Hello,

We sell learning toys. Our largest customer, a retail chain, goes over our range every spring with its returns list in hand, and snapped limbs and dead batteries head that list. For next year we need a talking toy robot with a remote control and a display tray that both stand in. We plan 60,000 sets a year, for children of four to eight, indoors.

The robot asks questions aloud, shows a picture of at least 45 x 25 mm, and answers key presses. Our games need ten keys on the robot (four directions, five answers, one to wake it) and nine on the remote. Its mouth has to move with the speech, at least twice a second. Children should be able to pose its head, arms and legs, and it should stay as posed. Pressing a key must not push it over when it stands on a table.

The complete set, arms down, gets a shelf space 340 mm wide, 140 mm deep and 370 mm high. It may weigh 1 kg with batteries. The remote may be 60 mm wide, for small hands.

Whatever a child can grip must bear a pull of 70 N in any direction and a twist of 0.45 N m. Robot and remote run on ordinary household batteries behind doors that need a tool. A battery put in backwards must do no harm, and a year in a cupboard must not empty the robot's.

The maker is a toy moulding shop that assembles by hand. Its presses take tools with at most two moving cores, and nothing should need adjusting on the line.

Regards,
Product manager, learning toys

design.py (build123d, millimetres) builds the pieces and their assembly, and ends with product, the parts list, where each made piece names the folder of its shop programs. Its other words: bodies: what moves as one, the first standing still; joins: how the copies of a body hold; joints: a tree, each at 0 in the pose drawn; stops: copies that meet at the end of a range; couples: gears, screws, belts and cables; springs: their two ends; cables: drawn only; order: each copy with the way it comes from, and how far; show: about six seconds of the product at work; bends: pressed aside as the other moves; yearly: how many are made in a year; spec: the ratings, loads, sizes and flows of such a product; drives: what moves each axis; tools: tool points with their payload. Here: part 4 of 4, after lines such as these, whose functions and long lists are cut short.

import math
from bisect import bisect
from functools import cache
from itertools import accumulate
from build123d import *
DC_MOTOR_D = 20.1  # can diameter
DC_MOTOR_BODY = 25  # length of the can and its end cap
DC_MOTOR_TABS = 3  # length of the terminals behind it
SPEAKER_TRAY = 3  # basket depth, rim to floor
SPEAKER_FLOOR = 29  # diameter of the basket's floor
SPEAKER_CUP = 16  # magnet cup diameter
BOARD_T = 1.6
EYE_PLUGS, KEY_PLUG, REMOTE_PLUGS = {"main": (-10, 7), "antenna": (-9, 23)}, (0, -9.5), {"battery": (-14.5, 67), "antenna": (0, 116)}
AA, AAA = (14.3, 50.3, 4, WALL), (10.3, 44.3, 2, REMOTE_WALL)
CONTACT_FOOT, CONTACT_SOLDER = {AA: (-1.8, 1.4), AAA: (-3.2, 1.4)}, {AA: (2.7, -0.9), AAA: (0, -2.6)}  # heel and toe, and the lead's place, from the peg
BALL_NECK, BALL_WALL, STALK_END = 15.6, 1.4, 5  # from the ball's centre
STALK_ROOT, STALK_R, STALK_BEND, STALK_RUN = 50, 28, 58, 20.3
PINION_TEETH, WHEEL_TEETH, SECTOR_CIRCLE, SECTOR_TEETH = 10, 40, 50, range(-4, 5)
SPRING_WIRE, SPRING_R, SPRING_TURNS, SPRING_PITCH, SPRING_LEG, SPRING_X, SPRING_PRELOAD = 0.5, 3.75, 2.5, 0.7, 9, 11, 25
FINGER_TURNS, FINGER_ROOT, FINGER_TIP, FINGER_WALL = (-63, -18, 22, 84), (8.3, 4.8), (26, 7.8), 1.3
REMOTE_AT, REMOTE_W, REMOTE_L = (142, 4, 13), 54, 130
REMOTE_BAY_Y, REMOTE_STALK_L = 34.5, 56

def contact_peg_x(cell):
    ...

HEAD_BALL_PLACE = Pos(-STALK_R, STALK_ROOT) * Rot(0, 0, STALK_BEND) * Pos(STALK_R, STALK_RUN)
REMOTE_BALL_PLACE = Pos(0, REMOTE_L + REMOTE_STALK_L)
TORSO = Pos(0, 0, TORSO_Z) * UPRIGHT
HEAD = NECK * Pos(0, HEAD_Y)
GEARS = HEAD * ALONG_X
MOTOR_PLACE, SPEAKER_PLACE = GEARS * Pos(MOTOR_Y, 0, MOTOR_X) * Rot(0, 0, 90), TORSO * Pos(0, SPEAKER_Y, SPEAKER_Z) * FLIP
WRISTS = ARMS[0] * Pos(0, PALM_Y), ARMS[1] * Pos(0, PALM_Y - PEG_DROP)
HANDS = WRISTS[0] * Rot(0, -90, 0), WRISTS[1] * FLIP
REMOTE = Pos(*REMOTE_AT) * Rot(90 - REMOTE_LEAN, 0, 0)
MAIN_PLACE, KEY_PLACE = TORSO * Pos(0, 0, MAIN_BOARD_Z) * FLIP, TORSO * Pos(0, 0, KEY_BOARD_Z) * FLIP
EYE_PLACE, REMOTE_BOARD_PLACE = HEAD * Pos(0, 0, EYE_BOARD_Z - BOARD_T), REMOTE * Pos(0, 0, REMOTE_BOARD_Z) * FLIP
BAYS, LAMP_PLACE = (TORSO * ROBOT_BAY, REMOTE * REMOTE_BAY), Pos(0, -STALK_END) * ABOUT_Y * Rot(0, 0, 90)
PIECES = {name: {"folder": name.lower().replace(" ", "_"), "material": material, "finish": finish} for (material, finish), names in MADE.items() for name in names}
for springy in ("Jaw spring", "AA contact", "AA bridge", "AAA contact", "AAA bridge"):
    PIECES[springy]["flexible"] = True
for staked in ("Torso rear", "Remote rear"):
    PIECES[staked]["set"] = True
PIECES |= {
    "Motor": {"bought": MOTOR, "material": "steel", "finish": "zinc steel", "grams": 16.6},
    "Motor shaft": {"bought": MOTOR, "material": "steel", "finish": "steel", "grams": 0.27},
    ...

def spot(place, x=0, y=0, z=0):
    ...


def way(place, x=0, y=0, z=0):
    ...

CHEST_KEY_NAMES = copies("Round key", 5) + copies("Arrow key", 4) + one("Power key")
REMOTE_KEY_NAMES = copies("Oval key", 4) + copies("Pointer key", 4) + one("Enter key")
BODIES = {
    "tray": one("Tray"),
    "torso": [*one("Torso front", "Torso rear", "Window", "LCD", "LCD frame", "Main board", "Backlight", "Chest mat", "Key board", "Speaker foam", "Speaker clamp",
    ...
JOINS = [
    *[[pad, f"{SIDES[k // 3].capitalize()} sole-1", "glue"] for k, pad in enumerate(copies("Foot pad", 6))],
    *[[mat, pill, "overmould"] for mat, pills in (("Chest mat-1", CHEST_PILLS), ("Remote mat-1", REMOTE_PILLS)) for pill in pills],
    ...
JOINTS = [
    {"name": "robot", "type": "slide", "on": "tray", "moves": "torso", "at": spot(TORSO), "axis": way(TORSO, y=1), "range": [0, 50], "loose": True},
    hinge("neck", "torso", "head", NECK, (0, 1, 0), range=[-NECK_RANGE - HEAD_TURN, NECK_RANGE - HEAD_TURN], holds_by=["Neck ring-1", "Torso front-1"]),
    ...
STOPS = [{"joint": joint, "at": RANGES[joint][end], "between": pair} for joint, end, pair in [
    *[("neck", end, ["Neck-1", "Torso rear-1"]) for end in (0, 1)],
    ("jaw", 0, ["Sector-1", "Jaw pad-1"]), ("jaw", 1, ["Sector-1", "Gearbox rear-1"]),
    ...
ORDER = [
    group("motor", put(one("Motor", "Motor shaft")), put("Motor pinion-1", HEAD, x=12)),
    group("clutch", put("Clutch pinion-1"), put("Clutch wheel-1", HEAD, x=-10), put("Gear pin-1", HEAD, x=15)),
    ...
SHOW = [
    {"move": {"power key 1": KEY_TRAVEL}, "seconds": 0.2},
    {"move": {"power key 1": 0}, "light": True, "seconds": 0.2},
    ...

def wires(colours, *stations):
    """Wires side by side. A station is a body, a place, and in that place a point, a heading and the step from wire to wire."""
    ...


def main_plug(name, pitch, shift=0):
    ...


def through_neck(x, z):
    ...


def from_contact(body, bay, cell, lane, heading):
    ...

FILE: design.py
def from_lamp(body, ball_place):
    return [(body, ball_place, (0, y, 0), (0, -1, 0), (0, 0, step)) for y, step in ((-STALK_END - 4, 2), (-STALK_RUN, 1))]


# Rails. 6 V from four AA cells, 0.9 A at most, reaches the main board by the battery pair and passes a guard against a reversed pack (Q4) and a
# resettable fuse. It feeds the motor (bridge Q6 to Q9, motor pair; R7 and R8 hold it to 0.43 A when stalled) and the speaker (0.35 A; transistor
# Q2, speaker pair). 3.3 V from regulator U3 feeds controller, speech memory and keys (ribbon). Behind the switch Q5, 50 mA of it feed the LCD (one
# contact strip; the other leads to its charge pump's capacitors), the backlight, and infrared receiver and lamps (transistor Q3; eye harness,
# antenna pair). At the power key the controller stops motor and sound, opens Q5, and sleeps on about 10 microamperes.
# In the remote, 3 V from two AAA cells, 35 mA, passes its own guard (Q2) and fuse, and feeds its controller and, by Q1, the infrared LED.
# No two plugs of a board fit the same socket.
CABLES = [
    *wires(["red"], from_contact("torso", BAYS[0], AA, 0, (0, -0.3, 1)), ("torso", TORSO, (22, -12, 1), (0, 1, 0), (0, 0, 0)), *main_plug("battery", 0, -1)),
    *wires(["black"], from_contact("torso", BAYS[0], AA, 3, (0, 0, 1)), *main_plug("battery", 0, 1)),
    *wires(["yellow", "white"], ("torso", SPEAKER_PLACE, (0, -(SPEAKER_FLOOR + SPEAKER_CUP) / 4, -SPEAKER_TRAY - 1.3), (0.3, 0, -1), (-SPEAKER_CUP * 0.2, 0, 0)),
           ("torso", TORSO, (-11, 8, 1.5), (-1, 0, 0), (0, 0, 1)), *main_plug("speaker", -1.25)),
    *wires(["grey"] * 11 + ["red"], *[("torso", KEY_PLACE, (*KEY_PLUG, BOARD_T + z), (0, 0, 1), (1, 0, 0)) for z in (0, 10)],
           ("torso", TORSO, (0, -2, 3.5), (0, 1, 0), (-1, 0, 0)), *main_plug("keys", 1)),
    *wires(["red", "black"], ("head", MOTOR_PLACE, (0, 0, -DC_MOTOR_BODY - DC_MOTOR_TABS + 0.5), (0, 1, 0), (DC_MOTOR_D * 0.66, 0, 0)),
           ("head", HEAD, (-19, 7, -5), (0.2, -1, -0.1), (0, 0, 1.5)), ("head", HEAD, (-8, -11, -4), (1, -1, 0.2), (-0.7, -0.7, 0)), *through_neck(3, -1.2),
           ("torso", TORSO, (8, 31, 1), (0.5, -1, 0.6), (-1.5, 0, 0)), *main_plug("motor", 1.5)),
    *wires(["orange", "black", "green", "blue"], ("head", EYE_PLACE, (*EYE_PLUGS["main"], BOARD_T + 2), (0, -1, 0), (-1.25, 0, 0)),
           ("head", HEAD, (-10, -1.2, 19.5), (0, -0.2, -1), (-1.25, 0, 0)), ("head", HEAD, (-8.5, -3.5, 10), (0.2, -0.8, -1), (-1, 0, 0)), *through_neck(-2, 1.2),
           ("torso", TORSO, (-6, 31.5, 2.5), (-0.5, -1, 0.6), (-1.1, 0, 0)), *main_plug("eyes", 1.25)),
    *wires(["orange", "blue"], *from_lamp("head", HEAD * HEAD_BALL_PLACE),
           *[("head", HEAD * Pos(-STALK_R, STALK_ROOT) * Rot(0, 0, turn), (STALK_R, 0, 0), (0, -1, 0), (0, 0, 1)) for turn in (STALK_BEND / 2, 0)],
           ("head", HEAD, (0, 46.5, 0), (0, -1, 0), (0, 0, 1)), ("head", HEAD, (-4, 41, 11), (-0.3, -0.1, 1), (1, 0, 0)),
           ("head", EYE_PLACE, (EYE_PLUGS["antenna"][0], 30, BOARD_T + 2), (0, -1, 0), (1.25, 0, 0)),
           ("head", EYE_PLACE, (*EYE_PLUGS["antenna"], BOARD_T + 2), (0, -1, 0), (1.25, 0, 0))),
    *wires(["red", "black"], *from_lamp("remote", REMOTE * REMOTE_BALL_PLACE), ("remote", REMOTE, (0, REMOTE_L - 3, 0), (0, -1, 0), (0, 0, 1)),
           ("remote", REMOTE, (0, 120, -6.5), (0, -1, -0.2), (1.1, 0, 0)),
           *[("remote", REMOTE_BOARD_PLACE, (*REMOTE_PLUGS["antenna"], BOARD_T + z), (0, 0, -1), (-1, 0, 0)) for z in (4, 0)]),
    *[lead for lane, colour, s in ((0, "red", 1), (1, "black", -1)) for lead in wires(
        [colour], from_contact("remote", BAYS[1], AAA, lane, (1, -0.4 * lane, 0.1)),
        ("remote", REMOTE, (11, REMOTE_BAY_Y + contact_peg_x(AAA) + CONTACT_SOLDER[AAA][1] - 2 * lane, 4.3), (1, 0, 0), (0, 0, 0)),
        ("remote", REMOTE, (16 + lane, 55, -1), (0, 0.6, -1), (0, 0, 0)), ("remote", REMOTE, (15 + lane, 63, -6.9), (0, 1, 0), (0, 0, 0)),
        *[("remote", REMOTE_BOARD_PLACE, (REMOTE_PLUGS["battery"][0] + s * 0.625, REMOTE_PLUGS["battery"][1], BOARD_T + z), (0, 0, -1),
           (0, 0, 0)) for z in (4, 0)])],
]
# A toy bears a pull of 70 N on whatever a child can grip, and a twist of 0.45 N m; the stops of neck and shoulders bear 1 N m.
LOADS = [
    {"on": "Head ball half-1", "newtons": 70, "way": way(HEAD * HEAD_BALL_PLACE, y=1)}, {"on": "Palm front-1", "newtons": 70, "way": way(WRISTS[0], y=-1)},
    *[{"joint": joint, "newton_metres": 1} for joint in ("neck", "left shoulder")],
    *[{"joint": joint, "newton_metres": 0.45} for joint in ("left swivel", "left wrist", "left hip")],
]
SPRING_PLACE = GEARS * Pos(0, 0, SPRING_X)
product = {
    "name": "Talking learning robot with remote and tray",
    "yearly": 60000,
    "pieces": PIECES,
    "bodies": BODIES,
    "joins": JOINS,
    "joints": JOINTS,
    "stops": STOPS,
    "couples": [{"follows": "clutch", "drive": "jaw", "ratio": -SECTOR_CIRCLE / PINION_TEETH, "between": ["Clutch pinion-1", "Sector-1"]},
                {"follows": "rotor", "drive": "clutch", "ratio": -WHEEL_TEETH / PINION_TEETH, "between": ["Motor pinion-1", "Clutch wheel-1"]}],
    # Behind its resistors the motor gives 0.7 mN m at 5000 rpm and 1.3 mN m stalled; the train multiplies by 20 and passes on 80%. A pulse of 50 ms
    # opens the jaw and a reversed one shuts it, 30% of the time at most; it rests unpowered. That is 0.33 W in the motor, and 1.1 W if it is stuck on.
    # The spring, 0.004 N m shut and 0.007 N m open, carries the jaw (0.001 N m) and takes up the backlash.
    "drives": [{"joint": "jaw", "by": ["Motor-1", "Motor shaft-1"], "rated": 0.011, "peak": 0.021, "speed": 1500, "brake": False}],
    "tools": [{"on": f"Fingers front-{k + 1}", "at": spot(hand * Rot(0, 0, FINGER_TURNS[1]), y=-sum(FINGER_TIP)), "payload_kg": 0}
              for k, hand in enumerate(HANDS)],  # the hands carry nothing
    "springs": [{"copy": "Jaw spring-1", "from": ["head", spot(SPRING_PLACE, -SPRING_LEG, -SPRING_R)],
                 "to": ["jaw", spot(SPRING_PLACE, -SPRING_LEG, SPRING_R, SPRING_PITCH * SPRING_TURNS)]}],
    "bends": [["Chest mat-1", key] for key in CHEST_KEY_NAMES] + [["Remote mat-1", key] for key in REMOTE_KEY_NAMES],
    "cables": CABLES,  # the spare length that lets the shells lie side by side is left out
    "order": ORDER,
    "show": SHOW,
    "spec": {"grams": 905, "volts": 6, "loads": LOADS},
}
